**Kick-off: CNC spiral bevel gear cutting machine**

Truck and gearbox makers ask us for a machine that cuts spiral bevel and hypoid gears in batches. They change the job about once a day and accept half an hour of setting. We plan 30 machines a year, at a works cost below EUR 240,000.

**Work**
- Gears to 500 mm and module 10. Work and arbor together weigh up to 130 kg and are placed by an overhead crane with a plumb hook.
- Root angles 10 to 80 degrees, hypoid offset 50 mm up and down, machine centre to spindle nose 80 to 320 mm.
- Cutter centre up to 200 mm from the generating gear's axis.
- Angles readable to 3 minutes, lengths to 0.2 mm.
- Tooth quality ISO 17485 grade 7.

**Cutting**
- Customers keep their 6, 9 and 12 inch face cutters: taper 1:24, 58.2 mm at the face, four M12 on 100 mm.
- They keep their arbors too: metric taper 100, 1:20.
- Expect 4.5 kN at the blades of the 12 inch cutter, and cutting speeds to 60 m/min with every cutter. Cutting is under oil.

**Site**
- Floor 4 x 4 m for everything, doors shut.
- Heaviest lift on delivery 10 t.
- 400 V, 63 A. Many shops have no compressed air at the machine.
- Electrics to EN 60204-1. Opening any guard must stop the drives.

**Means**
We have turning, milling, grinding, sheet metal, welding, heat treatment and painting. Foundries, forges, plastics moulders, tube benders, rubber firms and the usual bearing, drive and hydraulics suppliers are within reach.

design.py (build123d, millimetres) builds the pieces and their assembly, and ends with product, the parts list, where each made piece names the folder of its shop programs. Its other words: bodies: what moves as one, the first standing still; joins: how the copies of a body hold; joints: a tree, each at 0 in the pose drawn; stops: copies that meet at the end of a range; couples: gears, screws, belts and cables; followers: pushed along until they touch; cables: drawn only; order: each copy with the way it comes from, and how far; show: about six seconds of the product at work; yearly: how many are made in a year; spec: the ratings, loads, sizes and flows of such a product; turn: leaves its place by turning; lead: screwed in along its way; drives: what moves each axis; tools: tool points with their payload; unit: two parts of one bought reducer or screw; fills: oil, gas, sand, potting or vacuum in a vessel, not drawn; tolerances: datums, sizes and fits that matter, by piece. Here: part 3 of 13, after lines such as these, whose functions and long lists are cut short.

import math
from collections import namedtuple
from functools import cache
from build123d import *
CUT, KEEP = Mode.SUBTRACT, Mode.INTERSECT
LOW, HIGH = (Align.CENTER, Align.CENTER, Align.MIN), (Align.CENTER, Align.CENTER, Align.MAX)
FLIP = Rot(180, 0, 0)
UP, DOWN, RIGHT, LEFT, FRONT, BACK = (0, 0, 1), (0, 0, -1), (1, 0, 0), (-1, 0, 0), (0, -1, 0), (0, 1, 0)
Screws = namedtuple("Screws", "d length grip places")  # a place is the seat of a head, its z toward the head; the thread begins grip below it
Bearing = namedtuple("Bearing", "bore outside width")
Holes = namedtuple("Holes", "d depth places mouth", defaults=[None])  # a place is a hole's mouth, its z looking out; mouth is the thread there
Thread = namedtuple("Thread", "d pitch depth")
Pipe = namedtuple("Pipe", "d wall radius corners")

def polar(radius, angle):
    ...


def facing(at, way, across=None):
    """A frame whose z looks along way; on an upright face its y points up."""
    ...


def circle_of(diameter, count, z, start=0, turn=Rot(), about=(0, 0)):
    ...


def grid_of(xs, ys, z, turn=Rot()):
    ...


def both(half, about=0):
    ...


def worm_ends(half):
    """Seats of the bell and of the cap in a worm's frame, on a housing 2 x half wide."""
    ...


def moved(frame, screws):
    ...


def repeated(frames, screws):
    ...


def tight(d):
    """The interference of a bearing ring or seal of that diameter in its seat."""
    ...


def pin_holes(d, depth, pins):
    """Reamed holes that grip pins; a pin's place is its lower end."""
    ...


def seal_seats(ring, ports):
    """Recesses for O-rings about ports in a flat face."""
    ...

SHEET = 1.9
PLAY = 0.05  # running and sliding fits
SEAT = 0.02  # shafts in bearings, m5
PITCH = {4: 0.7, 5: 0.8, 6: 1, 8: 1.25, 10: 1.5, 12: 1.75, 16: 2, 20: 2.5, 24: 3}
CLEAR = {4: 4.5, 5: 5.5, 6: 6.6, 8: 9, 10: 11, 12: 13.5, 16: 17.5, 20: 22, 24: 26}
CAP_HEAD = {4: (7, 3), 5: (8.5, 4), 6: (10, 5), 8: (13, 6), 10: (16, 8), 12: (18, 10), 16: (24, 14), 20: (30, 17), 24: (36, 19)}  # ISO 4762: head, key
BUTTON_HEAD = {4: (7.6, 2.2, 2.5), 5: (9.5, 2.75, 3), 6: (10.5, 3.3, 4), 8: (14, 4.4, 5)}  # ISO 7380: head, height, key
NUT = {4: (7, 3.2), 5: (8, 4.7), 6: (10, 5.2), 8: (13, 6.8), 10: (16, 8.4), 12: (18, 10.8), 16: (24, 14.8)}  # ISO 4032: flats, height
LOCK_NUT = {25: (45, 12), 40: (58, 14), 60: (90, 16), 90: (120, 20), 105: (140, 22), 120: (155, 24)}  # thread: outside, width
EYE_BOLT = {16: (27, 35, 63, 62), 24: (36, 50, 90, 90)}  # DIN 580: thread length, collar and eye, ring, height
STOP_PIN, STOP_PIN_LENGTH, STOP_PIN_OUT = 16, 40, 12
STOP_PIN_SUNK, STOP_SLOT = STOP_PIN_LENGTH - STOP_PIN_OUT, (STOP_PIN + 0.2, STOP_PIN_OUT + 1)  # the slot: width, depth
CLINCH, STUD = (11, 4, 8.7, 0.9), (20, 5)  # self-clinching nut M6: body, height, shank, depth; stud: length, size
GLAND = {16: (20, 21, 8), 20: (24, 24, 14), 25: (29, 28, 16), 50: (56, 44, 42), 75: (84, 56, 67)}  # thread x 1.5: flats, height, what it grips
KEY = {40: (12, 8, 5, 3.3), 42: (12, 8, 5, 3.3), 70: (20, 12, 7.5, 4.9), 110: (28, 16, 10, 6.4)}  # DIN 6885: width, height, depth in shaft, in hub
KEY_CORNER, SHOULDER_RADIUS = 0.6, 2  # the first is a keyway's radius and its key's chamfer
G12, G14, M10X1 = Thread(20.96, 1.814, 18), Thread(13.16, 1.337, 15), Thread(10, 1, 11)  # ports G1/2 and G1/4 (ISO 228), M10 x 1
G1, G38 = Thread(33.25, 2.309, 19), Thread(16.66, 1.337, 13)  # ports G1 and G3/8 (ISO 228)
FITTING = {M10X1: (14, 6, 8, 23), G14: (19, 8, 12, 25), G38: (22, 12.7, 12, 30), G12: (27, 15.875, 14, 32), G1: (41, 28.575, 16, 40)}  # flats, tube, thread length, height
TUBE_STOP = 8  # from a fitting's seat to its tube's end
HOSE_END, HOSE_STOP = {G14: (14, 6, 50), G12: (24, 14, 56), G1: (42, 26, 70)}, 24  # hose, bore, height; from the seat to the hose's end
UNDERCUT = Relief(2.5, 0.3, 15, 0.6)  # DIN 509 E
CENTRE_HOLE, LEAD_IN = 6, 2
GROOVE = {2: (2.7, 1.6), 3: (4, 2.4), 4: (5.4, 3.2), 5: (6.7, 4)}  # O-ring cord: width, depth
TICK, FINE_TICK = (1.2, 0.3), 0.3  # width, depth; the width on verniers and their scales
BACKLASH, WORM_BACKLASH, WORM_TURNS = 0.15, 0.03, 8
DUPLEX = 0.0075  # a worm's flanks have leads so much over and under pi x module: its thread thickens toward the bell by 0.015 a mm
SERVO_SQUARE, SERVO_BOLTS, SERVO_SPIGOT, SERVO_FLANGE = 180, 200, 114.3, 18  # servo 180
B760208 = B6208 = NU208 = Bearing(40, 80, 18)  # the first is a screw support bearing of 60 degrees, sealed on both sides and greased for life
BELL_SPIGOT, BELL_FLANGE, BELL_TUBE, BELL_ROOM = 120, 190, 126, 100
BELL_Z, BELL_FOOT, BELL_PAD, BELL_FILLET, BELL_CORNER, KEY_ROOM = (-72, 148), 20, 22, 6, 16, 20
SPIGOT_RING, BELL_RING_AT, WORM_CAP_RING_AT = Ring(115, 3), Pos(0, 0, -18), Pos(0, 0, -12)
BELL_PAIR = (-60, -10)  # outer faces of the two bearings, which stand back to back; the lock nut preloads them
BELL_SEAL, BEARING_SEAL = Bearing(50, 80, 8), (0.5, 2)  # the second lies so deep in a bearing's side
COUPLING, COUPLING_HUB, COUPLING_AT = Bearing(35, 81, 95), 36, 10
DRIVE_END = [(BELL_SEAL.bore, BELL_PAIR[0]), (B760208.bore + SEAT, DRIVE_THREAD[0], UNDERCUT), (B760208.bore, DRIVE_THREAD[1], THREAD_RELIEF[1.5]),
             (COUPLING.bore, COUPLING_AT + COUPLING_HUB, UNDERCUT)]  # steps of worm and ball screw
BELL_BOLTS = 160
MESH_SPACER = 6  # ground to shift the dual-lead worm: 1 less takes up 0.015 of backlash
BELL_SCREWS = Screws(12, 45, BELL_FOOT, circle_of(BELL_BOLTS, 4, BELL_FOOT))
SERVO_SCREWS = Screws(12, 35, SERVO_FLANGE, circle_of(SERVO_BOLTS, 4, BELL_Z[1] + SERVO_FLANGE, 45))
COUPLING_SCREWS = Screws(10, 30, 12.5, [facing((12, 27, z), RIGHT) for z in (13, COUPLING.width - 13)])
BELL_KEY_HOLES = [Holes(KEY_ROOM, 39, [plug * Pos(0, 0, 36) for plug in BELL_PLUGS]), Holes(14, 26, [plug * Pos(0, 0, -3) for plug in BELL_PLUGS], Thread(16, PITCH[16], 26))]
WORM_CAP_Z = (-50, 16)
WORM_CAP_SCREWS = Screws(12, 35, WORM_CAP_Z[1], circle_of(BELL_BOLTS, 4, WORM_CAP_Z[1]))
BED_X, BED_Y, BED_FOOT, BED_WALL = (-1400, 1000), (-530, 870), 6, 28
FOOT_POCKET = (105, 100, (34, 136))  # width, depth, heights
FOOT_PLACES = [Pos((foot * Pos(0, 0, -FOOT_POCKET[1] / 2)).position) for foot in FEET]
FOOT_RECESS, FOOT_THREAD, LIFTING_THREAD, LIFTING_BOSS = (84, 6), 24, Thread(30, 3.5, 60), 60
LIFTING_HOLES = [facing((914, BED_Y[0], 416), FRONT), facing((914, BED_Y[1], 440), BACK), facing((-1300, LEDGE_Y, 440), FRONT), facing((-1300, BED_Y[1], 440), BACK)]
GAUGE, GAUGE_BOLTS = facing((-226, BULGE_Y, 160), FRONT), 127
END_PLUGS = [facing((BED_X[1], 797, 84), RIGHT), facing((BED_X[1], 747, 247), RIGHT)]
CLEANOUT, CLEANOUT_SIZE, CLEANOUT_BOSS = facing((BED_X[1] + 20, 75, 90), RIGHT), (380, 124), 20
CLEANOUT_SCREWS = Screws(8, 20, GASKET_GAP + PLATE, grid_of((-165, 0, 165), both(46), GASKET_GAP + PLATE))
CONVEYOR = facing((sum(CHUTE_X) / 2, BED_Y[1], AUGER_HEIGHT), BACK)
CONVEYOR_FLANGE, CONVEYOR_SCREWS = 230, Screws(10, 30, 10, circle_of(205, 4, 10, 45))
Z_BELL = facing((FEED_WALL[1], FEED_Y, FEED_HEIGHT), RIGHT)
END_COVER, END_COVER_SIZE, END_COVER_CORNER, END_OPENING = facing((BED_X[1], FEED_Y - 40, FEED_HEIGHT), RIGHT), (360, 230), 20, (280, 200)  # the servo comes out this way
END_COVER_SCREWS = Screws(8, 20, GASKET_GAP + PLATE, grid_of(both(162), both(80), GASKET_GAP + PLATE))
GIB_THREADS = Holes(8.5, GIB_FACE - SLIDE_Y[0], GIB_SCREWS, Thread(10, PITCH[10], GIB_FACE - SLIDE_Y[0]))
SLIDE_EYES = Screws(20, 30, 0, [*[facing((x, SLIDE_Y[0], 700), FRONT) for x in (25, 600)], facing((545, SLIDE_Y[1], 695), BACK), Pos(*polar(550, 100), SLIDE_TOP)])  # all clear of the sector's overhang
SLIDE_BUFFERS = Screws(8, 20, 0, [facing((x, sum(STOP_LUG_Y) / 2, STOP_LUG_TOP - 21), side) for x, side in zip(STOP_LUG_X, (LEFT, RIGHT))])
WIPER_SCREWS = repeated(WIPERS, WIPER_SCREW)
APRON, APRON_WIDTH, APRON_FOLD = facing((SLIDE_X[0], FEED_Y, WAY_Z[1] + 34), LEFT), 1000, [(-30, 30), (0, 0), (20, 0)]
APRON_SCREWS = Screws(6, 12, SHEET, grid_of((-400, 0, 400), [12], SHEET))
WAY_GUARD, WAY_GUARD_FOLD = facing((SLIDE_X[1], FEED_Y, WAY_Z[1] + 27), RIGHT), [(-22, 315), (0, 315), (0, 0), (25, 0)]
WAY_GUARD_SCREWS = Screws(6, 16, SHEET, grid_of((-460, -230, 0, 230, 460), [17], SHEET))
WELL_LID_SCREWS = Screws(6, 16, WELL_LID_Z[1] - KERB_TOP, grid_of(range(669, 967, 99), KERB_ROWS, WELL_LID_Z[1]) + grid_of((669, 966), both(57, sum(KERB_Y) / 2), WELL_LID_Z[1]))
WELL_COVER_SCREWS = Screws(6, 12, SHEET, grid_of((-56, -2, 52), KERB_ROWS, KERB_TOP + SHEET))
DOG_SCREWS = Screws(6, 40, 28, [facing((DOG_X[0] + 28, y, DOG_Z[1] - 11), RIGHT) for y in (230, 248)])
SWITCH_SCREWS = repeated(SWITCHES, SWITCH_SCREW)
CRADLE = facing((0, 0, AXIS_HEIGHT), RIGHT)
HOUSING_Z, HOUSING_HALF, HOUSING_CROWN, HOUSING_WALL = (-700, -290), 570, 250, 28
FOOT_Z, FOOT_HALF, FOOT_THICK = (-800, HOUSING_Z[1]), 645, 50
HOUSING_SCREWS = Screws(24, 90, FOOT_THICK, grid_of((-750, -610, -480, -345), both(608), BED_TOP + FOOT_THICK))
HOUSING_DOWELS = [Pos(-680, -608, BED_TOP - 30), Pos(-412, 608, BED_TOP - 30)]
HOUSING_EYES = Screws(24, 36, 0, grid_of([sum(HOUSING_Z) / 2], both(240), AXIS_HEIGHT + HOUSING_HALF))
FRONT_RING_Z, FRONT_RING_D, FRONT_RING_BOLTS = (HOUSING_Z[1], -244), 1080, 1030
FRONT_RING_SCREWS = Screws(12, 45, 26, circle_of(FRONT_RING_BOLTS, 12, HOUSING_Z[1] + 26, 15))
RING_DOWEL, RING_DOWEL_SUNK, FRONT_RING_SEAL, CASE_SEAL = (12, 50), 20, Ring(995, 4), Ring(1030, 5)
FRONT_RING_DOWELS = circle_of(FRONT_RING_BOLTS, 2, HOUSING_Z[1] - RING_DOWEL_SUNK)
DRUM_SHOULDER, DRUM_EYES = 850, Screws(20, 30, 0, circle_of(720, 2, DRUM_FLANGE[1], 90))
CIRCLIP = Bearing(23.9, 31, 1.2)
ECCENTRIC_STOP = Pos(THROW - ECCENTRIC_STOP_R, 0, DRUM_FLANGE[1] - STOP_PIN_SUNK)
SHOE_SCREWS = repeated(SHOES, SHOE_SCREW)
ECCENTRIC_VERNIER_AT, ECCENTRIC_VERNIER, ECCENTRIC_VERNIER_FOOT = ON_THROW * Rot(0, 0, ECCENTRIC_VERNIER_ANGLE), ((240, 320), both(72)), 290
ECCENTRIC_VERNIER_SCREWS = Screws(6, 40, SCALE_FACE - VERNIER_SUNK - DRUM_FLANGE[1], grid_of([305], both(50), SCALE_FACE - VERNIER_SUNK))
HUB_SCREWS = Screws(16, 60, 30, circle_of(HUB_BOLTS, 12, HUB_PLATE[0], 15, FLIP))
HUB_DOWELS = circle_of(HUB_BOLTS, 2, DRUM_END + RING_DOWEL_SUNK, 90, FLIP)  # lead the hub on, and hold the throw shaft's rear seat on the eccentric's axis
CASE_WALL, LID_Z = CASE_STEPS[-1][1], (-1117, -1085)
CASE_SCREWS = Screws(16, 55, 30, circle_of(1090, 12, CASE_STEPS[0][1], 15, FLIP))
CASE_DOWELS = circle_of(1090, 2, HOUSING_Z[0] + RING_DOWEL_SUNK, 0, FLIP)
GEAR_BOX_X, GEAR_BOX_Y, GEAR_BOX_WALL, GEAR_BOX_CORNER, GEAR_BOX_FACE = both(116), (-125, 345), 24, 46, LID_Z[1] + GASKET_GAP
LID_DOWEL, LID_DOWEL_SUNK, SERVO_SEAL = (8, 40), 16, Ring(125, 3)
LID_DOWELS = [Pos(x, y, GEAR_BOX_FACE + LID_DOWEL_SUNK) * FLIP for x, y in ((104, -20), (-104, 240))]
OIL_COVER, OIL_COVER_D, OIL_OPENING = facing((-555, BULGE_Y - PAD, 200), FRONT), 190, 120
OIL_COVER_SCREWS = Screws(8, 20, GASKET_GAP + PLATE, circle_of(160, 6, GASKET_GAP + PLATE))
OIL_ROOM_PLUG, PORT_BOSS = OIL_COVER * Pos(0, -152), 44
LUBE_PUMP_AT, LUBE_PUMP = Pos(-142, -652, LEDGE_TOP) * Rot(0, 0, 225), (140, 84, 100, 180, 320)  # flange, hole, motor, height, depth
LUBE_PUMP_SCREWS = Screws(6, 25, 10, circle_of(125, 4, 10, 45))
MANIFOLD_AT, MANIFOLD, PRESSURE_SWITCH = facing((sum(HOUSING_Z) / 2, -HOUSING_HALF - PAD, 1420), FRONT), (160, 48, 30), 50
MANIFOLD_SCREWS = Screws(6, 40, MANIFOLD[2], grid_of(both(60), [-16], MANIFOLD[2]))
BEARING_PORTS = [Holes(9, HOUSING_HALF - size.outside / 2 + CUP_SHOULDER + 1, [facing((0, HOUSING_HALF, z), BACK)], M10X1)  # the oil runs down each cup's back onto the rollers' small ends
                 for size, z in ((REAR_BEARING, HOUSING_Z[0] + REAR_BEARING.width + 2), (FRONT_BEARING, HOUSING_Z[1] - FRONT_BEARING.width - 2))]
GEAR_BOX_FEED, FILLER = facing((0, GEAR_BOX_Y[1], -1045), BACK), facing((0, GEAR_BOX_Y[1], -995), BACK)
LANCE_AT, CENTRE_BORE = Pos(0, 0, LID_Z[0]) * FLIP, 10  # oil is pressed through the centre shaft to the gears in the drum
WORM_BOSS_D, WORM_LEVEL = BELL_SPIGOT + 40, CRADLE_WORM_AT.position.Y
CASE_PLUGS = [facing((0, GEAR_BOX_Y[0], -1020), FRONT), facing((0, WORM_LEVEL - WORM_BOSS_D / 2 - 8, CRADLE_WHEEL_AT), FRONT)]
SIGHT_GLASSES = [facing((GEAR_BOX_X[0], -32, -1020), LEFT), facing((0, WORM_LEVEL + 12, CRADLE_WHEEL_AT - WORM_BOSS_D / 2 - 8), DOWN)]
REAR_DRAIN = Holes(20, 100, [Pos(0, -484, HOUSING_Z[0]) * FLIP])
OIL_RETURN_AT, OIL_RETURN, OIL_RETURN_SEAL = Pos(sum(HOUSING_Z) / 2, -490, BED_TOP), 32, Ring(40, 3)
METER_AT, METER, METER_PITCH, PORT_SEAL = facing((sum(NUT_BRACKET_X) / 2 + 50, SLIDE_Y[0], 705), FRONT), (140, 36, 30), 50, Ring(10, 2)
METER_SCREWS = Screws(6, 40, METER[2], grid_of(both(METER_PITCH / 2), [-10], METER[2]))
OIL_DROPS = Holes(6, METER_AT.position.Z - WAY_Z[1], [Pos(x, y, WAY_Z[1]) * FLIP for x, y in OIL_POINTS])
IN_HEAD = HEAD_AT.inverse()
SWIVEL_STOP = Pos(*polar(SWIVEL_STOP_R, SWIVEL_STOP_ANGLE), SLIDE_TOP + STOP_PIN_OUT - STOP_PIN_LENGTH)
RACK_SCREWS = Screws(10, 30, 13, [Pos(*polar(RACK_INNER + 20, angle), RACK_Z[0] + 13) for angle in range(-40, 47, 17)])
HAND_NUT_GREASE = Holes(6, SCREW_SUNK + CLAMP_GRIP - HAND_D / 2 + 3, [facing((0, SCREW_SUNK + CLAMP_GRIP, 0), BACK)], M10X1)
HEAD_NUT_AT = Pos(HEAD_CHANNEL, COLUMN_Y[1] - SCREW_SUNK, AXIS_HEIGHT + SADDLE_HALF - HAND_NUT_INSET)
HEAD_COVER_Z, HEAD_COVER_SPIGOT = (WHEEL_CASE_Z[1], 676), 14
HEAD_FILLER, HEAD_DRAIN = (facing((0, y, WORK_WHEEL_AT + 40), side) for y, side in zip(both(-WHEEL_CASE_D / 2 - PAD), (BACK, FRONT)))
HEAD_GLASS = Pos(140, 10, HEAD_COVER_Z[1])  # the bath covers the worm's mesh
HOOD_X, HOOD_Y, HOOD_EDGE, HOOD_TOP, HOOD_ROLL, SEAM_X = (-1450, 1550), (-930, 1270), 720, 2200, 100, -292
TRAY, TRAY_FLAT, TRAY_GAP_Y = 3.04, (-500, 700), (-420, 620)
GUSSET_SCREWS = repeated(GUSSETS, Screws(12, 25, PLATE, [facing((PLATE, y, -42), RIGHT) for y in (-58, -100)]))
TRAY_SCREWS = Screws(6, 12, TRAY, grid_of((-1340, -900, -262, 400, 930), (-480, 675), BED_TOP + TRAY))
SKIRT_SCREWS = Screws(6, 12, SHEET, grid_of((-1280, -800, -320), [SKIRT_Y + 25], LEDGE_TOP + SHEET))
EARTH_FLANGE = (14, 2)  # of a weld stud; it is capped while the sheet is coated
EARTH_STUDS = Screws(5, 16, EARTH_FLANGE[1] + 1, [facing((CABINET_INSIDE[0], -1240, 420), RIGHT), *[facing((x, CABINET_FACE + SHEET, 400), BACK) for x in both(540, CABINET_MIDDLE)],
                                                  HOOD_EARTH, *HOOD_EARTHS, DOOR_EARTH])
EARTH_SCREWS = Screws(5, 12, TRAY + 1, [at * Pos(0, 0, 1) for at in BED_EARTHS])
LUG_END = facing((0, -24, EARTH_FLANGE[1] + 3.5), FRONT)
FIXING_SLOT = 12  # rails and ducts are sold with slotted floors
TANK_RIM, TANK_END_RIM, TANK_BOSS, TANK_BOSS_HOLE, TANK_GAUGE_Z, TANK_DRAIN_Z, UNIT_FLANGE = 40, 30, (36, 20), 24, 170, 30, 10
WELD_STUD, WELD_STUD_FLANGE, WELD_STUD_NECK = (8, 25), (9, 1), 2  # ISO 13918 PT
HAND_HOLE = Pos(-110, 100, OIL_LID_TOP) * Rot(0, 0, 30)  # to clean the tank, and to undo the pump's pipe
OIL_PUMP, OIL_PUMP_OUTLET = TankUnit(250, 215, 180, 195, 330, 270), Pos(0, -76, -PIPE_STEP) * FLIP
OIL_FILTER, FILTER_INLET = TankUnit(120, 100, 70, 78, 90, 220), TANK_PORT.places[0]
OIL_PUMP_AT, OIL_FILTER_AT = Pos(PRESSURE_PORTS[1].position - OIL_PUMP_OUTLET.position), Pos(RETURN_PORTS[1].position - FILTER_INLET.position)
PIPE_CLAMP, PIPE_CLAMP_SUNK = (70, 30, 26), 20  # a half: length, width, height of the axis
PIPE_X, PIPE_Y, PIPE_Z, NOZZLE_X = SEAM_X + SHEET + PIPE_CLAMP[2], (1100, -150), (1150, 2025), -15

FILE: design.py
RISER_VALVE_AT, RISER_VALVE = Pos(PIPE_X, PIPE_Y[0], PIPE_Z[0]), 70
TEE_AT, TEE = RISER_VALVE_AT * Pos(0, 0, -RISER_VALVE) * FLIP, (65, 40)  # length, reach of the branch
TEE_INLET, TEE_BRANCH = Pos(0, 0, TEE[0]), facing((TEE[1], 0, 24), RIGHT)
# a quarter of the oil leaves a pipe at the end wall in jets, and washes the tray's two valleys toward the chute
FLUSH_AT, FLUSH_PIPE, FLUSH_STAND, FLUSH_DIP = facing((HOOD_X[1] - 42, sum(TRAY_FLAT) / 2, 665), BACK), Bearing(19, 25.4, 1300), 42 - SHEET, 12
FLUSH_JETS = Holes(5, 8, [Rot(0, 0, -FLUSH_DIP) * facing((FLUSH_PIPE.outside / 2, 0, z), RIGHT) for half in (330, 520, 580) for z in both(half)])
FLUSH_PORTS = Holes(FLUSH_PIPE.bore, 24, [end * Pos(0, 0, FLUSH_PIPE.width / 2) for end in (Rot(), FLIP)], G12)
COCK_AT, COCK, COCK_BALL, COCK_BORE = Pos(NOZZLE_X, PIPE_Y[1], 1845), 84, 40, 25
COCK_STEM = facing((0, 0, 0), FRONT)
OIL_PIPE_PORTS, NOZZLE_AT = [RISER_VALVE_AT, COCK_AT * Pos(0, 0, COCK / 2)], COCK_AT * Pos(0, 0, -COCK / 2) * FLIP
OIL_PIPE_ENDS = [(port * Pos(0, 0, TUBE_STOP)).position for port in OIL_PIPE_PORTS]
OIL_PIPE = Pipe(FITTING[G1][1], 2, 70, [OIL_PIPE_ENDS[0], *[Vector(x, y, PIPE_Z[1]) for x, y in ((PIPE_X, PIPE_Y[0]), (PIPE_X, PIPE_Y[1]), (NOZZLE_X, PIPE_Y[1]))], OIL_PIPE_ENDS[1]])
PIPE_CLAMPS = [facing((PIPE_X, PIPE_Y[0], 1250), RIGHT), *[facing((PIPE_X, y, PIPE_Z[1]), RIGHT, UP) for y in (700, -30)]]
PIPE_CLAMP_SCREW = Screws(6, 40, 2 * PIPE_CLAMP[2] - PIPE_CLAMP_SUNK + SHEET, grid_of(both(24), [0], PIPE_CLAMP[2] - PIPE_CLAMP_SUNK))
PIPE_CLAMP_SCREWS = repeated(PIPE_CLAMPS, PIPE_CLAMP_SCREW)
NOZZLE_LINKS, NOZZLE_BEND, NOZZLE_AIM, NOZZLE_BORE, NOZZLE_NUT, NOZZLE_TIP = 4, 160, 32, 19, 10, 40  # the hose is bent with that radius, through that angle, toward the cut
NOZZLE_JOINTS = [Pos(0, -NOZZLE_BEND, NOZZLE_NUT) * Rot(NOZZLE_AIM * k / NOZZLE_LINKS, 0, 0) * Pos(0, NOZZLE_BEND) for k in range(NOZZLE_LINKS + 1)]

# ---------------------------------------------------------------- what is tapped and drilled in the large castings
IN_CRADLE = CRADLE.inverse()
BED_TAPS = [HOUSING_SCREWS, WELL_LID_SCREWS, WELL_COVER_SCREWS, SLIDE_BUFFERS, SWITCH_SCREWS, GUSSET_SCREWS, TRAY_SCREWS, EARTH_SCREWS, SKIRT_SCREWS, moved(Z_BELL, BELL_SCREWS), moved(END_COVER, END_COVER_SCREWS), moved(CLEANOUT, CLEANOUT_SCREWS),
            moved(CONVEYOR, CONVEYOR_SCREWS), moved(OIL_COVER, OIL_COVER_SCREWS), moved(LUBE_PUMP_AT, LUBE_PUMP_SCREWS)]
BED_HOLES = [pin_holes(16, 30, HOUSING_DOWELS), Holes(26.5, 75, LIFTING_HOLES, LIFTING_THREAD), Holes(19, 50, END_PLUGS, G12), Holes(19, 34, [OIL_ROOM_PLUG], G12),
             Holes(10.2, BED_WALL + 2, [GAUGE * Pos(0, y) for y in both(GAUGE_BOLTS / 2)], Thread(12, PITCH[12], BED_WALL)), Holes(*FOOT_RECESS, [foot * Pos(0, 0, BED_FOOT) * FLIP for foot in FOOT_PLACES]),
             Holes(21, 30, [foot * Pos(0, 0, BED_FOOT) * FLIP for foot in FOOT_PLACES], Thread(FOOT_THREAD, PITCH[FOOT_THREAD], FOOT_POCKET[2][0] - BED_FOOT)), Holes(OIL_RETURN, 62, [OIL_RETURN_AT]),
             seal_seats(OIL_RETURN_SEAL, [OIL_RETURN_AT])]
HOUSING_TAPS = [FRONT_RING_SCREWS, CASE_SCREWS, moved(IN_CRADLE, HOUSING_EYES), moved(IN_CRADLE * MANIFOLD_AT, MANIFOLD_SCREWS)]
HOUSING_HOLES = [*BEARING_PORTS, REAR_DRAIN, pin_holes(RING_DOWEL[0], RING_DOWEL_SUNK, FRONT_RING_DOWELS + CASE_DOWELS), Holes(OIL_RETURN, HOUSING_WALL + 2, [IN_CRADLE * OIL_RETURN_AT * FLIP]),
                 Holes(16, FOOT_THICK, [IN_CRADLE * dowel * Pos(0, 0, 80) for dowel in HOUSING_DOWELS])]
DRUM_TAPS = [SHOE_SCREWS, HUB_SCREWS, DRUM_EYES, moved(ECCENTRIC_VERNIER_AT, ECCENTRIC_VERNIER_SCREWS)]
DRUM_HOLES = [pin_holes(STOP_PIN, STOP_PIN_SUNK, [ECCENTRIC_STOP]), pin_holes(RING_DOWEL[0], RING_DOWEL_SUNK, HUB_DOWELS)]
FRONT_RING_HOLES = [Holes(RING_DOWEL[0], FRONT_RING_Z[1] - FRONT_RING_Z[0], [dowel * Pos(0, 0, RING_DOWEL_SUNK) * FLIP for dowel in FRONT_RING_DOWELS])]
CASE_HOLES = [Holes(19, 34, [FILLER, *CASE_PLUGS, *SIGHT_GLASSES], G12), Holes(4, GEAR_BOX_WALL + 2, [GEAR_BOX_FEED], M10X1), pin_holes(LID_DOWEL[0], LID_DOWEL_SUNK, LID_DOWELS),
              Holes(RING_DOWEL[0], RING_DOWEL[1] - RING_DOWEL_SUNK, [dowel * Pos(0, 0, RING_DOWEL_SUNK) * FLIP for dowel in CASE_DOWELS])]
LID_HOLES = [Holes(9, LID_Z[1] - LID_Z[0], [LANCE_AT], M10X1), Holes(LID_DOWEL[0], LID_Z[1] - LID_Z[0], [Pos(dowel.position.X, dowel.position.Y, LID_Z[1]) for dowel in LID_DOWELS])]
SLIDE_TAPS = [RACK_SCREWS, WIPER_SCREWS, DOG_SCREWS, SLIDE_EYES, moved(APRON, APRON_SCREWS), moved(WAY_GUARD, WAY_GUARD_SCREWS), moved(METER_AT, METER_SCREWS)]
SLIDE_HOLES = [pin_holes(STOP_PIN, STOP_PIN_SUNK, [SWIVEL_STOP]), GIB_THREADS, OIL_DROPS]
HEAD_HOLES = [Holes(19, 32, [HEAD_FILLER, HEAD_DRAIN], G12), moved(IN_HEAD * HEAD_NUT_AT, HAND_NUT_GREASE)]
HEAD_COVER_PORT = Holes(19, HEAD_COVER_Z[1] - HEAD_COVER_Z[0] + HEAD_COVER_SPIGOT, [HEAD_GLASS], G12)


def flange_screws(unit):
    """Every unit comes off from above: the oil tank's lid is tapped, and the thin pump cover has weld studs in their place."""
    return Screws(8, 20, UNIT_FLANGE, circle_of(unit.circle, 4, UNIT_FLANGE, 45))


def oil_lid_taps():
    return moved(OIL_PUMP_AT, flange_screws(OIL_PUMP)), moved(OIL_FILTER_AT, flange_screws(OIL_FILTER)), moved(HAND_HOLE, OIL_COVER_SCREWS)


# ================================================================ features
def block(x, y, z, mode=Mode.ADD, r=0, along=Axis.Z):
    """A box between limits, its edges along one axis rounded."""
    box = Solid.make_box(abs(x[1] - x[0]), abs(y[1] - y[0]), abs(z[1] - z[0]), Plane((min(x), min(y), min(z))))
    add(box.fillet(r, box.edges().filter_by(along)) if r else box, mode=mode)


def rod(d, z, mode=Mode.ADD, at=(Pos(),)):
    """A cylinder between two heights, at each of the places."""
    with Locations(*[place * Pos(0, 0, min(z)) for place in at]):
        Cylinder(d / 2, abs(z[1] - z[0]), align=LOW, mode=mode)


def outline(points, radii=()):
    """A face from its corners; radii are (corner, radius)."""
    area = sum(a[0] * b[1] - a[1] * b[0] for a, b in zip(points, [*points[1:], points[0]]))
    face = Face(Wire.make_polygon([Vector(*p) for p in (points if area > 0 else points[::-1])]))
    for corner, radius in radii:
        face = face.fillet_2d(radius, [face.vertices().sort_by_distance((*corner, 0))[0]])
    return face


def rounded(*points):
    """A face from corners (x, y) or (x, y, radius)."""
    return outline([p[:2] for p in points], [(p[:2], p[2]) for p in points if len(p) > 2])


def prism(sketch, z, mode=Mode.ADD, on=Plane.XY):
    """Extrudes a sketch between two heights over a plane."""
    extrude(on.offset(min(z)) * sketch, abs(z[1] - z[0]), dir=on.z_dir, mode=mode)


def revolved(points):
    return Solid.revolve(Plane.XZ * outline([(d / 2, z) for d, z in points]), 360, Axis.Z)


def spun(points, mode=Mode.ADD, at=(Pos(),)):
    """Revolves a section of (diameter, z) about z."""
    solid = revolved(points)
    add([place * solid for place in at], mode=mode)


def turned(start, *steps, mode=Mode.ADD, at=(Pos(),), lead=0):
    """A stepped shaft or bore from z = start; each step is (diameter, z at which it ends); lead chamfers both ends."""
    points, z = [], start
    for d, end in steps:
        points, z = points + [(d, z), (d, end)], end
    if lead:
        inset, run = 2 * lead * (1 if mode == Mode.ADD else -1), math.copysign(lead, z - start)
        points = [(steps[0][0] - inset, start), (steps[0][0], start + run), *points[1:-1], (steps[-1][0], z - run), (steps[-1][0] - inset, z)]
    spun([(0, start), *points, (0, z)], mode, at)


def stepped(start, *steps, lead=1, centred=True):
    """A shaft from z = start with chamfered edges and centre holes; each step is (diameter, z at which it ends), and the relief at its shoulder if it has one."""
    sizes, points, z = [0, *[step[0] for step in steps], 0], [], start
    for k, (d, end, *relief) in enumerate(steps):
        for at, neighbour, into in ((z, sizes[k], 1), (end, sizes[k + 2], -1)):
            corner, edge = [(d / 2, at)], min(lead, (d - neighbour) / 4)
            if relief and neighbour > d:
                width, depth, ramp, radius = relief[0]
                corner = [(d / 2 - depth, at, radius), (d / 2 - depth, at + into * (width - depth / math.tan(math.radians(ramp)))), (d / 2, at + into * width)]
            elif edge >= 0.5:
                corner = [(d / 2 - edge, at), (d / 2, at + into * edge)]
            points += corner[::into]
        z = end
    mouth, tip = CENTRE_HOLE / 2, CENTRE_HOLE / 2 * math.sqrt(3)
    axis = [(mouth, z), (0, z - tip), (0, start + tip), (mouth, start)] if centred else [(0, z), (0, start)]
    revolve(Plane.XZ * rounded(*points, *axis), Axis.Z)


def core_of(d, pitch):
    """The stock drill for a thread's core hole."""
    return round(d - pitch, 1) if d - pitch <= 13 else round(2 * (d - pitch)) / 2


def drill(screws, sunk=0):
    """Clearance holes, with counterbores that reach sunk above the heads' seats."""
    steps = [(CLEAR[screws.d], 0)] + [(CAP_HEAD[screws.d][0] + 2, sunk)] * bool(sunk)
    turned(-screws.grip, *steps, mode=CUT, at=screws.places)


def tap(*sets):
    """Tapped holes two pitches past the tips, their core holes three pitches further."""
    holes = []
    for d, length, grip, places in sets:
        core, deep, deeper = core_of(d, PITCH[d]), -length - 2 * PITCH[d], -length - 5 * PITCH[d]
        hole = revolved([(0, deeper), (core, deeper), (core, deep), (d, deep), (d, -grip), (0, -grip)])
        holes += [place * hole for place in places]
    add(holes, mode=CUT)


def drilled(*sets):
    """Plain holes and ports; a port's core hole goes three pitches past its thread."""
    holes = []
    for d, depth, places, mouth in sets:
        steps = [(mouth.d, mouth.depth), (core_of(mouth.d, mouth.pitch), mouth.depth + 3 * mouth.pitch)] if mouth else []
        with BuildPart(mode=Mode.PRIVATE) as hole:
            for size, deep in [*steps, (d, depth)]:
                rod(size, (-min(deep, depth), 0))
        holes += [place * hole.part for place in places]
    add(holes, mode=CUT)


def lead_in(d, *mouths):
    """Chamfers the mouths of a bore."""
    spun([(0, -LEAD_IN - 1), (d - 2, -LEAD_IN - 1), (d + 2 * LEAD_IN, 0), (0, 0)], CUT, mouths)


def groove(d, z, at=Pos()):
    """A ring-shaped groove between two diameters and two heights."""
    spun([(d[0], z[0]), (d[1], z[0]), (d[1], z[1]), (d[0], z[1])], CUT, [at])


def shaft_groove(ring, d, at):
    """Diameters, heights and place of an O-ring's groove in a spigot that enters a bore of d."""
    width, depth = GROOVE[ring.cord]
    return (d - 2 * depth, d + 2), both(width / 2), at


def face_groove(ring, at):
    """The same for a groove in a face."""
    width, depth = GROOVE[ring.cord]
    return both(width, ring.bore + ring.cord), (-depth, 0), at


def sector(radii, angles):
    """A piece of a ring."""
    with BuildSketch(mode=Mode.PRIVATE) as sketch:
        with BuildLine():
            arcs = [CenterArc((0, 0), r, angles[0], angles[1] - angles[0]) for r in radii]
            for end in (0, 1):
                Line(arcs[0] @ end, arcs[1] @ end)
        make_face()
    return sketch.sketch


def plate_outline(size, radius):
    return rounded(*[(x * size[0] / 2, y * size[1] / 2, radius) for x, y in ((-1, -1), (1, -1), (1, 1), (-1, 1))])


def corners_of(x, y, radius):
    return [(x[0], y[0], radius), (x[1], y[0], radius), (x[1], y[1], radius), (x[0], y[1], radius)]


def slot_between(x, y):
    """A round-ended slot that fills those limits."""
    along, across = x[1] - x[0], y[1] - y[0]
    with BuildSketch(mode=Mode.PRIVATE) as sketch:
        SlotOverall(max(along, across), min(along, across), 90 * (across > along))
    return Pos(sum(x) / 2, sum(y) / 2) * sketch.sketch


def fixing_slots(screws):
    """Slots along x in place of clearance holes."""
    for place in screws.places:
        prism(slot_between(both(FIXING_SLOT / 2), both(CLEAR[screws.d] / 2)), (-screws.grip, 0), CUT, Plane(place))

def stop_slot(span):
    """The groove in which a stop pin allows that travel along x."""
    with BuildSketch(mode=Mode.PRIVATE) as sketch:
        SlotCenterToCenter(span[1] - span[0], STOP_SLOT[0])
    return sketch.sketch


def arc_slot(radius, angles, width):
    with BuildSketch(mode=Mode.PRIVATE) as sketch:
        SlotArc(Edge.make_circle(radius, start_angle=angles[0], end_angle=angles[1]), width)
    return sketch.sketch


def engrave(places, long=(14, 8), every=5, width=TICK[0]):
    """Scale ticks, each from its place toward -x."""
    depth = TICK[1]
    add([place * Solid.make_box(long[k % every > 0], width, 1, Plane((-long[k % every > 0], -width / 2, -depth))) for k, place in enumerate(places)], mode=CUT)


def blend(part, d, *heights):
    """Rounds the corners where that diameter meets its shoulders."""
    circles = part.edges().filter_by(GeomType.CIRCLE).filter_by(lambda edge: math.isclose(edge.radius, d / 2))
    fillet([edge for z in heights for edge in circles.filter_by_position(Axis.Z, *both(PLAY, z))], SHOULDER_RADIUS)


def keyseat(d, z, length):
    with BuildPart(mode=Mode.PRIVATE) as seat:
        with BuildSketch():
            SlotOverall(length, KEY[d][0])
        extrude(amount=KEY[d][1])
        fillet(seat.edges().group_by(Axis.Z)[0], KEY_CORNER)
    add(key_at(d, z) * seat.part, mode=CUT)


def key_at(d, z):
    return facing((d / 2 - KEY[d][2], 0, z), RIGHT, UP)


def keyed_bore(d, z):
    turned(z[0], (d, z[1]), mode=CUT, lead=1)
    block((0, d / 2 + KEY[d][3]), both(KEY[d][0] / 2), z, CUT, r=KEY_CORNER)


def tooth_edges(module, teeth, which, backlash):
    """The 20 degree involute teeth of those numbers, each with the root that follows it; tooth 0 lies on +x. Small gears have the root fillet that the hob's round tip leaves."""
    pitch, slope, nose = module * teeth / 2, math.radians(20), 0.2 * module
    base, tip, root = pitch * math.cos(slope), pitch + module, pitch - 1.25 * module
    half, sunk = (math.pi * module / 2 - backlash) / (2 * pitch), pitch - root - nose

    def on_involute(r):
        return r, half + math.tan(slope) - slope - math.tan(math.acos(base / r)) + math.acos(base / r)

    def on_fillet(rolled):
        reach = 1 + nose / math.hypot(rolled, sunk)
        x, y = rolled * reach, pitch - sunk * reach
        return math.hypot(x, y), half + (sunk * math.tan(slope) + nose / math.cos(slope) + rolled) / pitch - math.atan(x / y)

    points = [on_fillet(sunk / math.tan(slope) * (k / 4) ** 2) for k in range(5)] if teeth < 60 else [on_involute(root)]
    foot, count = points[-1][0], 4 if teeth < 60 else 2
    points += [on_involute(foot + (tip - foot) * (k / count) ** 1.5) for k in range(1, count + 1)]
    tooth = [*[(r, -angle) for r, angle in points], (tip, 0), *points[::-1], (root, math.pi / teeth), (root, 2 * math.pi / teeth - points[0][1])]
    return [Edge.make_three_point_arc(*[polar(r, math.degrees(angle) + 360 * k / teeth) for r, angle in tooth[n:n + 3]]) for k in which for n in range(0, len(tooth) - 1, 2)]


@cache
def gear(module, teeth, backlash=BACKLASH):
    return Face(Wire(tooth_edges(module, teeth, range(teeth), backlash)))


def worm_lead(module, side):
    """The lead of the flank on the upper (1) or lower (-1) side of a worm's gap."""
    return math.pi * module * (1 - side * DUPLEX)


def worm_flank(module, d, side, r, angle):
    """The height of that flank at radius r, so many radians from the gap that faces +x at z = 0."""
    return side * (math.pi * module / 4 + (r - d / 2) * math.tan(math.radians(20))) + worm_lead(module, side) * angle / (2 * math.pi)


def wheel_flank(worm_set, sense, side, z, radius):
    """The angle at which that worm flank generates tooth 0 of its wheel, in the plane z; sense is 1 if the worm's z points anticlockwise."""
    module, teeth, d = worm_set
    centres, rolling = (module * teeth + d) / 2, teeth * worm_lead(module, side) / (2 * math.pi)
    rack = lambda x: sense * (worm_flank(module, d, side, math.hypot(centres - x, z), math.atan2(sense * z, centres - x)) - side * WORM_BACKLASH / 2)
    low, high = radius - 2 * module, radius
    while high - low > 1e-6:
        x = (low + high) / 2
        y = (rolling - x) * 0.02 / (rack(x + 0.01) - rack(x - 0.01))  # where the flank's normal meets the rolling point
        low, high = (x, high) if math.hypot(x, y) < radius else (low, x)
    return math.degrees(math.atan2(y, x) - (y - rack(x)) / rolling)


def wheel_rim(worm_set, width):
    """A worm wheel's blank about z = 0, with its throat."""
    module, teeth, d = worm_set
    rod(module * (teeth + 3), both(width / 2))
    Torus((module * teeth + d) / 2, d / 2 - module, mode=CUT)


def worm_wheel(worm_set, sense, width, bore, screws):
    """A throated bronze rim about z = 0 whose teeth are the envelope of its dual-lead worm, so that they touch it along lines."""
    module, teeth, d = worm_set
    sections, out = [], module * (teeth + 3) / 2 + 0.5
    for z in [(width / 2 + 0.5) * k / 4 for k in range(-4, 5)]:
        root = (module * teeth + d) / 2 - math.sqrt((d / 2 + 1.25 * module) ** 2 - z ** 2)
        radii = [root + (out - root) * k / 4 for k in range(5)]
        near, far = ([Vector(*polar(r, turn + wheel_flank(worm_set, sense, side, z, r)), z) for r in radii] for side, turn in ((sense, 0), (-sense, 360 / teeth)))
        flanks = [Edge.make_spline(points, parameters=list(range(5))) for points in (near, far[::-1])]
        sections.append(Wire([flanks[0], Edge.make_line(near[-1], far[-1]), flanks[1], Edge.make_line(far[0], near[0])]))
    gap = Solid.make_loft(sections)
    with BuildPart() as wheel:
        wheel_rim(worm_set, width)
        rod(bore, both(width), CUT)
        drill(screws, 20)
        add([Rot(0, 0, 360 * k / teeth) * gap for k in range(teeth)], mode=CUT, clean=False)
    return wheel.part


def worm_length(module):
    return round((WORM_TURNS - 0.4) * math.pi * module)


def worm_thread(module, d):
    """One right-hand start about z = 0, a gap facing +x there; each flank has its own lead."""
    root, out = d / 2 - 1.25 * module, d / 2 + module + 0.5
    rod(d + 2 * module, both(worm_length(module) / 2), at=[Rot(0, 0, 100)])
    for k in range(-WORM_TURNS // 2 - 1, WORM_TURNS // 2 + 1):
        corners = [Edge.make_helix(*[worm_lead(module, side)] * 2, r, (0, 0, worm_flank(module, d, side, r, 2 * math.pi * k))) for side, r in ((-1, root), (-1, out), (1, out), (1, root))]
        walls = [Face.make_surface_from_curves(a, b) for a, b in zip(corners, [*corners[1:], corners[0]])]
        ends = [Face(Wire.make_polygon([corner @ end for corner in corners])) for end in (0, 1)]
        add(Solid(Shell(walls + ends)), mode=CUT, clean=False)


def strip(*points, t=SHEET):
    """The section of a folded sheet whose metal lies left of the points; a third number is a bend's inside radius, else one thickness."""
    line = [Vector(*p[:2]) for p in points]
    left = [Vector(0, 0, 1).cross(b - a).normalized() for a, b in zip(line, line[1:])]
    other = [p + (m + n) * (t / (1 + m.dot(n))) for p, m, n in zip(line, [left[0], *left], [*left, left[-1]])]
    radii = []
    for k in range(1, len(line) - 1):
        r = points[k][2] if len(points[k]) > 2 else t
        outside, inside = (line[k], other[k]) if left[k - 1].cross(left[k]).Z > 0 else (other[k], line[k])
        radii += [((inside.X, inside.Y), r), ((outside.X, outside.Y), r + t)]
    return outline([(p.X, p.Y) for p in line + other[::-1]], radii)


def pan(width, height, depth, t=SHEET):
    """A sheet with its face on z = 0 and four flanges folded toward -z; the corners are relieved."""
    for span, run, plane in ((width, height, Plane.XZ), (height, width, Plane.YZ)):
        prism(strip((span / 2, -depth), (span / 2, 0), (-span / 2, 0), (-span / 2, -depth), t=t), both(run / 2 - 2 * t - 0.5), on=plane)


def louvres(places, length, width, height, t=SHEET):
    """Punched louvres that open toward -y of their places."""
    side = Solid.extrude(Plane.YZ.offset(-length / 2) * outline([(-width / 2, 0), (width / 2, 0), (-width / 2, height)]), (length, 0, 0))
    end = Solid.extrude(Plane.XZ.offset(width / 2) * outline([(-length / 2, 0), (length / 2, 0), (0, length / 2)]), (0, width, 0))
    hood = (side & end).solid()
    add([place * hood for place in places])
    add([place * Pos(0, 0, -t) * hood for place in places], mode=CUT)


def hexagon(flats):
    return outline([polar(flats / math.sqrt(3), 60 * k) for k in range(6)])


# ================================================================ standard parts
@cache
def make_cap_screw(d, length):
    head, key = CAP_HEAD[d]
    with BuildPart() as screw:
        turned(-length, (d, 0), (head, d), lead=0.6)
        prism(hexagon(key), (0.45 * d, d), CUT)
    return screw.part


@cache
def make_button_screw(d, length):
    head, height, key = BUTTON_HEAD[d]
    with BuildPart() as screw:
        spun([(0, -length), (d - 1, -length), (d, 0.5 - length), (d, 0), (head, 0), (head, 0.15 * height), (0.9 * head, 0.4 * height), (0.45 * head, height), (0, height)])
        prism(hexagon(key), (0.4 * height, height), CUT)
    return screw.part


@cache
def make_set_screw(d, length):
    with BuildPart() as screw:
        turned(-length, (d, 0), lead=0.6)
        prism(hexagon(d / 2), (-d / 2, 0), CUT)
    return screw.part


@cache
def make_nut(d):
    with BuildPart() as nut:
        prism(hexagon(NUT[d][0]), (0, NUT[d][1]))
        rod(d, (0, NUT[d][1]), CUT)
    return nut.part


def nuts_of(screws):
    return [place * Pos(0, 0, -screws.grip) * FLIP for place in screws.places]


@cache
def make_clinch_nut():
    with BuildPart() as nut:
        turned(-CLINCH[3], (CLINCH[2], 0), CLINCH[:2])
        rod(6, (-CLINCH[3], CLINCH[1]), CUT)
    return nut.part


@cache
def make_clinch_stud():
    length, d = STUD
    with BuildPart() as stud:
        spun([(0, 0), (d, 0), (d, length - 0.6), (d - 1.2, length), (0, length)])
    return stud.part


@cache
def make_gland(d, grips=None, length=10):
    flats, height, bore = GLAND[d]
    with BuildPart() as gland:
        turned(-length, (d, 0), (flats - 1, height), lead=1)
        for z in ((0, 0.2 * height), (0.4 * height, 0.8 * height)):
            prism(hexagon(flats), z)
        rod(grips or bore, (-length, height), CUT)
    return gland.part


@cache
def make_gland_nut(d):
    with BuildPart() as nut:
        prism(hexagon(round(1.2 * d) + 1), (0, 4))
        rod(d, (0, 4), CUT)
    return nut.part


def gland_holes(glands):
    rod(glands.d + 0.5, (-glands.grip, 0), CUT, glands.places)


@cache
def make_o_ring(ring):
    with BuildPart() as seal:
        Torus((ring.bore + ring.cord) / 2, ring.cord / 2)
    return seal.part


@cache
def make_tube_fitting(port, lance=0):
    """Straight compression fitting; with a lance, its tube runs on so far below the seat."""
    flats, tube, length, height = FITTING[port]
    with BuildPart() as fitting:
        turned(-length, (port.d, 0), (flats - 2, height), lead=0.6)
        for z in ((0, 7), (11, height - 2)):
            prism(hexagon(flats), z)
        if lance:
            rod(tube, (-lance, 0))
        turned(-max(length, lance), (tube - 2, TUBE_STOP), (tube, height), mode=CUT)
    return fitting.part


@cache
def make_hose_end(port):
    """An adaptor, and on it the swivel nut of the socket that is screwed over the hose."""
    (hose, bore, height), (flats, _, length, _) = HOSE_END[port], FITTING[port]
    with BuildPart() as end:
        turned(-length, (port.d, 0), (flats - 2, 20), (hose + 6, height), lead=0.6)
        for z in ((0, 7), (9, 19)):
            prism(hexagon(flats), z)
        turned(-length, (bore, HOSE_STOP), (hose, height), mode=CUT)
    return end.part


@cache
def make_port_plug():
    """DIN 908."""
    with BuildPart() as plug:
        turned(-8, (M10X1.d, 0), (14, 3), lead=0.5)
        prism(hexagon(5), (-2, 3), CUT)
    return plug.part


@cache
def make_weld_stud():
    (d, length), pitch = WELD_STUD, PITCH[WELD_STUD[0]]
    with BuildPart() as stud:
        turned(0, WELD_STUD_FLANGE)
        chamfer(stud.edges().group_by(Axis.Z)[-1], WELD_STUD_FLANGE[1] / 4)
        turned(0, (d - 0.66 * pitch, WELD_STUD_NECK), (d, length))
        chamfer(stud.edges().group_by(Axis.Z)[-1], 0.6 * pitch)
    return stud.part


@cache
def make_earth_stud():
    with BuildPart() as stud:
        turned(0, EARTH_FLANGE, (EARTH_STUDS.d, EARTH_STUDS.length))
    return stud.part


@cache
def make_cable_lug():
    _, end, axis = LUG_END.position
    with BuildPart() as lug:
        prism(slot_between(both(5), (end + 6, 5)), (EARTH_FLANGE[1], EARTH_STUDS.grip))
        rod(2 * (axis - EARTH_FLANGE[1]) - 0.4, (-12, 0), at=[LUG_END])
        rod(CLEAR[5], (0, EARTH_STUDS.grip), CUT)
    return lug.part


@cache
def make_grease_nipple():
    """DIN 71412 A."""
    with BuildPart() as nipple:
        spun([(0, -5.5), (8.8, -5.5), (M10X1.d, -4.9), (M10X1.d, 0), (6, 3), (4.9, 4.4), (4.9, 5.8), (6.5, 6.8), (6.5, 7.9), (3.2, 10.5), (0, 10.5)])
        with BuildSketch():
            RegularPolygon(11 / 2, 6, major_radius=False, rotation=30)
        extrude(amount=3)
        rod(2, (10, 10.5), CUT)
        with Locations((0, 0, 9.6)):
            Sphere(0.9)  # the ball that closes it
        rod(2.5, (-5.5, 3), CUT)
    return nipple.part


@cache
def make_sight_glass():
    with BuildPart() as glass:
        turned(-10, (G12.d, 0), (26, 2), lead=0.6)
        prism(hexagon(24), (2, 9))
        for z in ((-10, 3), (6, 9)):
            rod(16, z, CUT)
    return glass.part


@cache
def make_filler_breather():
    with BuildPart() as filler:
        turned(-12, (G12.d, 0), (26, 2), (20, 12), (36, 30), lead=1)
        prism(hexagon(24), (2, 9))
        rod(12, (-12, 22), CUT)
        rod(3, both(18), CUT, [facing((0, 0, 17), RIGHT)])
    return filler.part


@cache
def make_dowel(d, length):
    with BuildPart() as pin:
        turned(0, (d, length), lead=d / 10)
    return pin.part


@cache
def make_eye_bolt(d):
    length, collar, ring, height = EYE_BOLT[d]
    with BuildPart() as bolt:
        spun([(0, -length), (d - 2, -length), (d, 1 - length), (d, 0), (collar, 0), (collar, d / 3), (0.5 * d, 0.7 * d), (0, 0.7 * d)])
        with Locations(facing((0, 0, height + 2 - ring / 2), FRONT)):
            Torus((ring + collar) / 4, (ring - collar) / 4)
    return bolt.part


@cache
def make_key(d, length):
    with BuildPart() as key:
        with BuildSketch():
            SlotOverall(length, KEY[d][0])
        extrude(amount=KEY[d][1])
        chamfer(key.edges().filter_by(Plane.XY), KEY_CORNER)
    return key.part


@cache
def make_circlip():
    """DIN 471 for a shaft of 25."""
    with BuildPart() as clip:
        prism(sector((CIRCLIP.bore / 2, CIRCLIP.outside / 2), (12, 348)), (0, CIRCLIP.width))
    return clip.part


@cache
def make_lock_nut(d):
    outside, width = LOCK_NUT[d]
    with BuildPart() as nut:
        spun([(d, 0), (outside - 8, 0), (outside, 4), (outside, width), (d, width)])
        with PolarLocations(outside / 2, 3, 60):
            Box(6, 8, width, align=LOW, mode=CUT)
    return nut.part


@cache
def make_seal(size):
    """DIN 3760 lip seal, its open side toward +z."""
    bore, outside, width = size
    with BuildPart() as seal:
        spun([(outside, 0), (outside, width), (outside - 4, width), (outside - 4, 2), (bore + 6, 2), (bore + 6, width - 1), (bore, width - 1), (bore, width - 3), (bore + 2, 0)])
    return seal.part


def raceway(size, z):
    """A taper roller bearing's race diameter, z from the cup's back."""
    return size.bore + (size.outside - size.bore) * (0.62 + 0.26 * z / size.width)


@cache
def make_cup(size):
    with BuildPart() as cup:
        spun([(raceway(size, 0) + PLAY, 0), (size.outside - 2, 0), (size.outside, 1), (size.outside, size.cup), (raceway(size, size.cup) + PLAY, size.cup)])
    return cup.part


@cache
def make_cone(size):
    """Inner ring with its rollers, its back at z = width."""
    front, rib = size.width - size.cone, size.bore + 0.4 * (size.outside - size.bore)
    with BuildPart() as cone:
        spun([(size.bore, front), (raceway(size, front), front), (raceway(size, size.cup), size.cup), (rib, size.width - 2), (rib, size.width), (size.bore + 2, size.width), (size.bore, size.width - 1)])
    return cone.part


def track(size, gap):
    """Where a radial bearing's rolling elements meet its outer ring."""
    rib, floor = (size.bore + part * (size.outside - size.bore) + gap for part in (0.68, 0.78))
    return [(rib, 0.2 * size.width - gap / 2), (floor, 0.2 * size.width - gap / 2), (floor, 0.8 * size.width + gap / 2), (rib, 0.8 * size.width + gap / 2)]


@cache
def make_outer_ring(size):
    race = track(size, PLAY)
    with BuildPart() as ring:
        spun([(size.outside, 1), (size.outside - 2, 0), (race[0][0], 0), *race, (race[0][0], size.width), (size.outside - 2, size.width), (size.outside, size.width - 1)])
    return ring.part


def inner_land(size):
    return size.bore + 0.3 * (size.outside - size.bore)


@cache
def make_sealed_ring(size):
    """An outer ring with a seal in each side, whose lip runs on the inner ring."""
    lip, rim = inner_land(size) + PLAY, track(size, PLAY)[1][0]
    with BuildPart() as ring:
        add(make_outer_ring(size))
        for low, high in (BEARING_SEAL, [size.width - z for z in BEARING_SEAL]):
            spun([(lip, low), (rim, low), (rim, high), (lip, high)])
    return ring.part


@cache
def make_inner_ring(size):
    race, land = track(size, 0), inner_land(size)
    with BuildPart() as ring:
        spun([(size.bore, 1), (size.bore + 2, 0), (land, 0), (land, race[0][1]), *race[1:3], (land, race[3][1]), (land, size.width), (size.bore + 2, size.width), (size.bore, size.width - 1)])
    return ring.part


# ================================================================ servo ends
@cache
def make_servo_case(size):
    length, shaft, _ = size
    with BuildPart() as case:
        Box(SERVO_SQUARE, SERVO_SQUARE, length - 27, align=HIGH)
        chamfer(case.edges().filter_by(Axis.Z), 11)
        rod(27, (-length, -SERVO_FLANGE), CUT, circle_of(SERVO_BOLTS, 4, 0, 45))  # room for the screws
        rod(CLEAR[12], (-SERVO_FLANGE, 0), CUT, circle_of(SERVO_BOLTS, 4, 0, 45))
        block(both(45), both(45), (-length, 27 - length))  # encoder cover
        rod(SERVO_SPIGOT, (0, 3.2))
        with Locations((0, SERVO_SQUARE / 2, -0.55 * length), (0, SERVO_SQUARE / 2, 40.5 - length)):
            Box(54, 54, 18)  # plug bases
        rod(shaft + 0.2, (-0.8 * length, 3.2), CUT)
    return case.part


@cache
def make_servo_shaft(size, keyed=False):
    length, d, out = size
    with BuildPart() as shaft:
        turned(-0.75 * length, (d, out), lead=1.5)
        if keyed:
            add(key_at(d, 0.58 * out) * make_key(d, 0.6 * out))
        rod(12, (out - 24, out), CUT)
    return shaft.part


@cache
def make_coupling():
    bore, outside, length = COUPLING
    wave = (length - 2 * COUPLING_HUB) / 7
    with BuildPart() as coupling:
        turned(0, (outside, COUPLING_HUB), *[(outside - (2 if k % 2 else 24), COUPLING_HUB + (k + 1) * wave) for k in range(7)], (outside, length))
        turned(0, (bore, COUPLING_HUB), (bore + 16, length - COUPLING_HUB), (bore, length), mode=CUT)
        for z in ((0, 25), (length - 25, length)):
            block(both(0.5), (0, outside), z, CUT)  # slits of the clamp hubs
        drill(COUPLING_SCREWS, 30)
        rod(COUPLING_SCREWS.d, (-50, 0), CUT, COUPLING_SCREWS.places)
    return coupling.part


@cache
def make_motor_bell():
    """Carries the fixed bearing pair, the coupling and the servo."""
    near, far, top = BELL_PAIR[0] + B760208.width, BELL_PAIR[1] - B760208.width, BELL_Z[1]
    with BuildPart() as bell:
        revolve(Plane.XZ * rounded((0, 1), (BELL_BOLTS / 2, 1), (BELL_BOLTS / 2, BELL_FOOT), (BELL_TUBE / 2, BELL_FOOT, BELL_FILLET), (BELL_TUBE / 2, top - BELL_PAD, BELL_FILLET),
                                   (SERVO_SQUARE, top - BELL_PAD), (SERVO_SQUARE, top), (0, top)), Axis.Z)
        block(both(SERVO_SQUARE / 2), both(SERVO_SQUARE / 2), (0, top), KEEP, r=BELL_CORNER)
        turned(BELL_Z[0], (BELL_SPIGOT - PLAY, 0), (BELL_FLANGE, BELL_FOOT), lead=2)
        turned(BELL_Z[0], (B760208.outside - tight(B760208.outside), near), (B760208.outside - 10, far), (B760208.outside - tight(B760208.outside), BELL_PAIR[1]), (BELL_ROOM, top - 5), (SERVO_SPIGOT, top), mode=CUT, lead=1)
        fillet(bell.edges().filter_by(GeomType.CIRCLE).filter_by(lambda edge: edge.radius == BELL_ROOM / 2).sort_by(Axis.Z)[0], BELL_FILLET / 2)
        groove(*shaft_groove(SPIGOT_RING, BELL_SPIGOT, BELL_RING_AT))
        for place in BELL_SCREWS.places:  # notches for the key to the foot's screws
            prism(slot_between((-KEY_ROOM / 2, 2 * KEY_ROOM), both(KEY_ROOM / 2)), (BELL_FOOT, top), CUT, Plane(place))
        drilled(*BELL_KEY_HOLES)  # for the key to the coupling
        spun([(0, 0), (KEY_ROOM, 0), (0, -0.3 * KEY_ROOM)], CUT, BELL_KEY_HOLES[1].places)  # the drill's point
        drill(BELL_SCREWS)
        rod(SERVO_SCREWS.d, (-SERVO_FLANGE - 2 * BELL_PAD, 0), CUT, SERVO_SCREWS.places)
    return bell.part


@cache
def make_mesh_spacer():
    with BuildPart() as spacer:
        rod(BELL_FLANGE, (-MESH_SPACER, 0))
        rod(BELL_SPIGOT + 0.5, (-MESH_SPACER, 0), CUT)
        rod(CLEAR[BELL_SCREWS.d], (-BELL_SCREWS.length, 0), CUT, BELL_SCREWS.places)
    return spacer.part


@cache
def make_worm_cap():
    """Holds the floating bearing at the worm's far end; both its rings are pressed, so it has clearance C3."""
    with BuildPart() as cap:
        turned(WORM_CAP_Z[0], (BELL_SPIGOT - PLAY, 0), (BELL_FLANGE, WORM_CAP_Z[1]), lead=2)
        turned(WORM_CAP_Z[0], (NU208.outside - tight(NU208.outside), WORM_CAP_Z[0] + NU208.width), (NU208.outside - 10, WORM_CAP_Z[0] + NU208.width + 8), mode=CUT, lead=1)
        groove(*shaft_groove(SPIGOT_RING, BELL_SPIGOT, WORM_CAP_RING_AT))
        drill(WORM_CAP_SCREWS)
    return cap.part


def worm_boss(frame, half):
    turned(-half, (BELL_FLANGE, 45 - half), (WORM_BOSS_D, half - 45), (BELL_FLANGE, half), at=[frame])


def worm_shaft(module, d, half):
    """A worm's shaft about z = 0, with its floating journal below and its drive end above."""
    foot, bell = -half - WORM_CAP_Z[0], half + MESH_SPACER
    neck = d - 2.5 * module - 1
    stepped(foot - NU208.width - 2, (NU208.bore + SEAT, foot, UNDERCUT), (min(BELL_SEAL.bore, neck + 2), foot + 15), (neck, bell + BELL_Z[0] - 10), *[(size, bell + z, *relief) for size, z, *relief in DRIVE_END])


def worm_seats(frame, half):
    """The bore through a housing for a worm, with the tapped holes for bell and cap."""
    bell, cap = worm_ends(half)
    rod(BELL_SPIGOT, both(half), CUT, [frame])
    lead_in(BELL_SPIGOT, frame * Pos(0, 0, half), frame * cap)
    tap(moved(frame * bell, BELL_SCREWS))
    tap(moved(frame * cap, WORM_CAP_SCREWS))
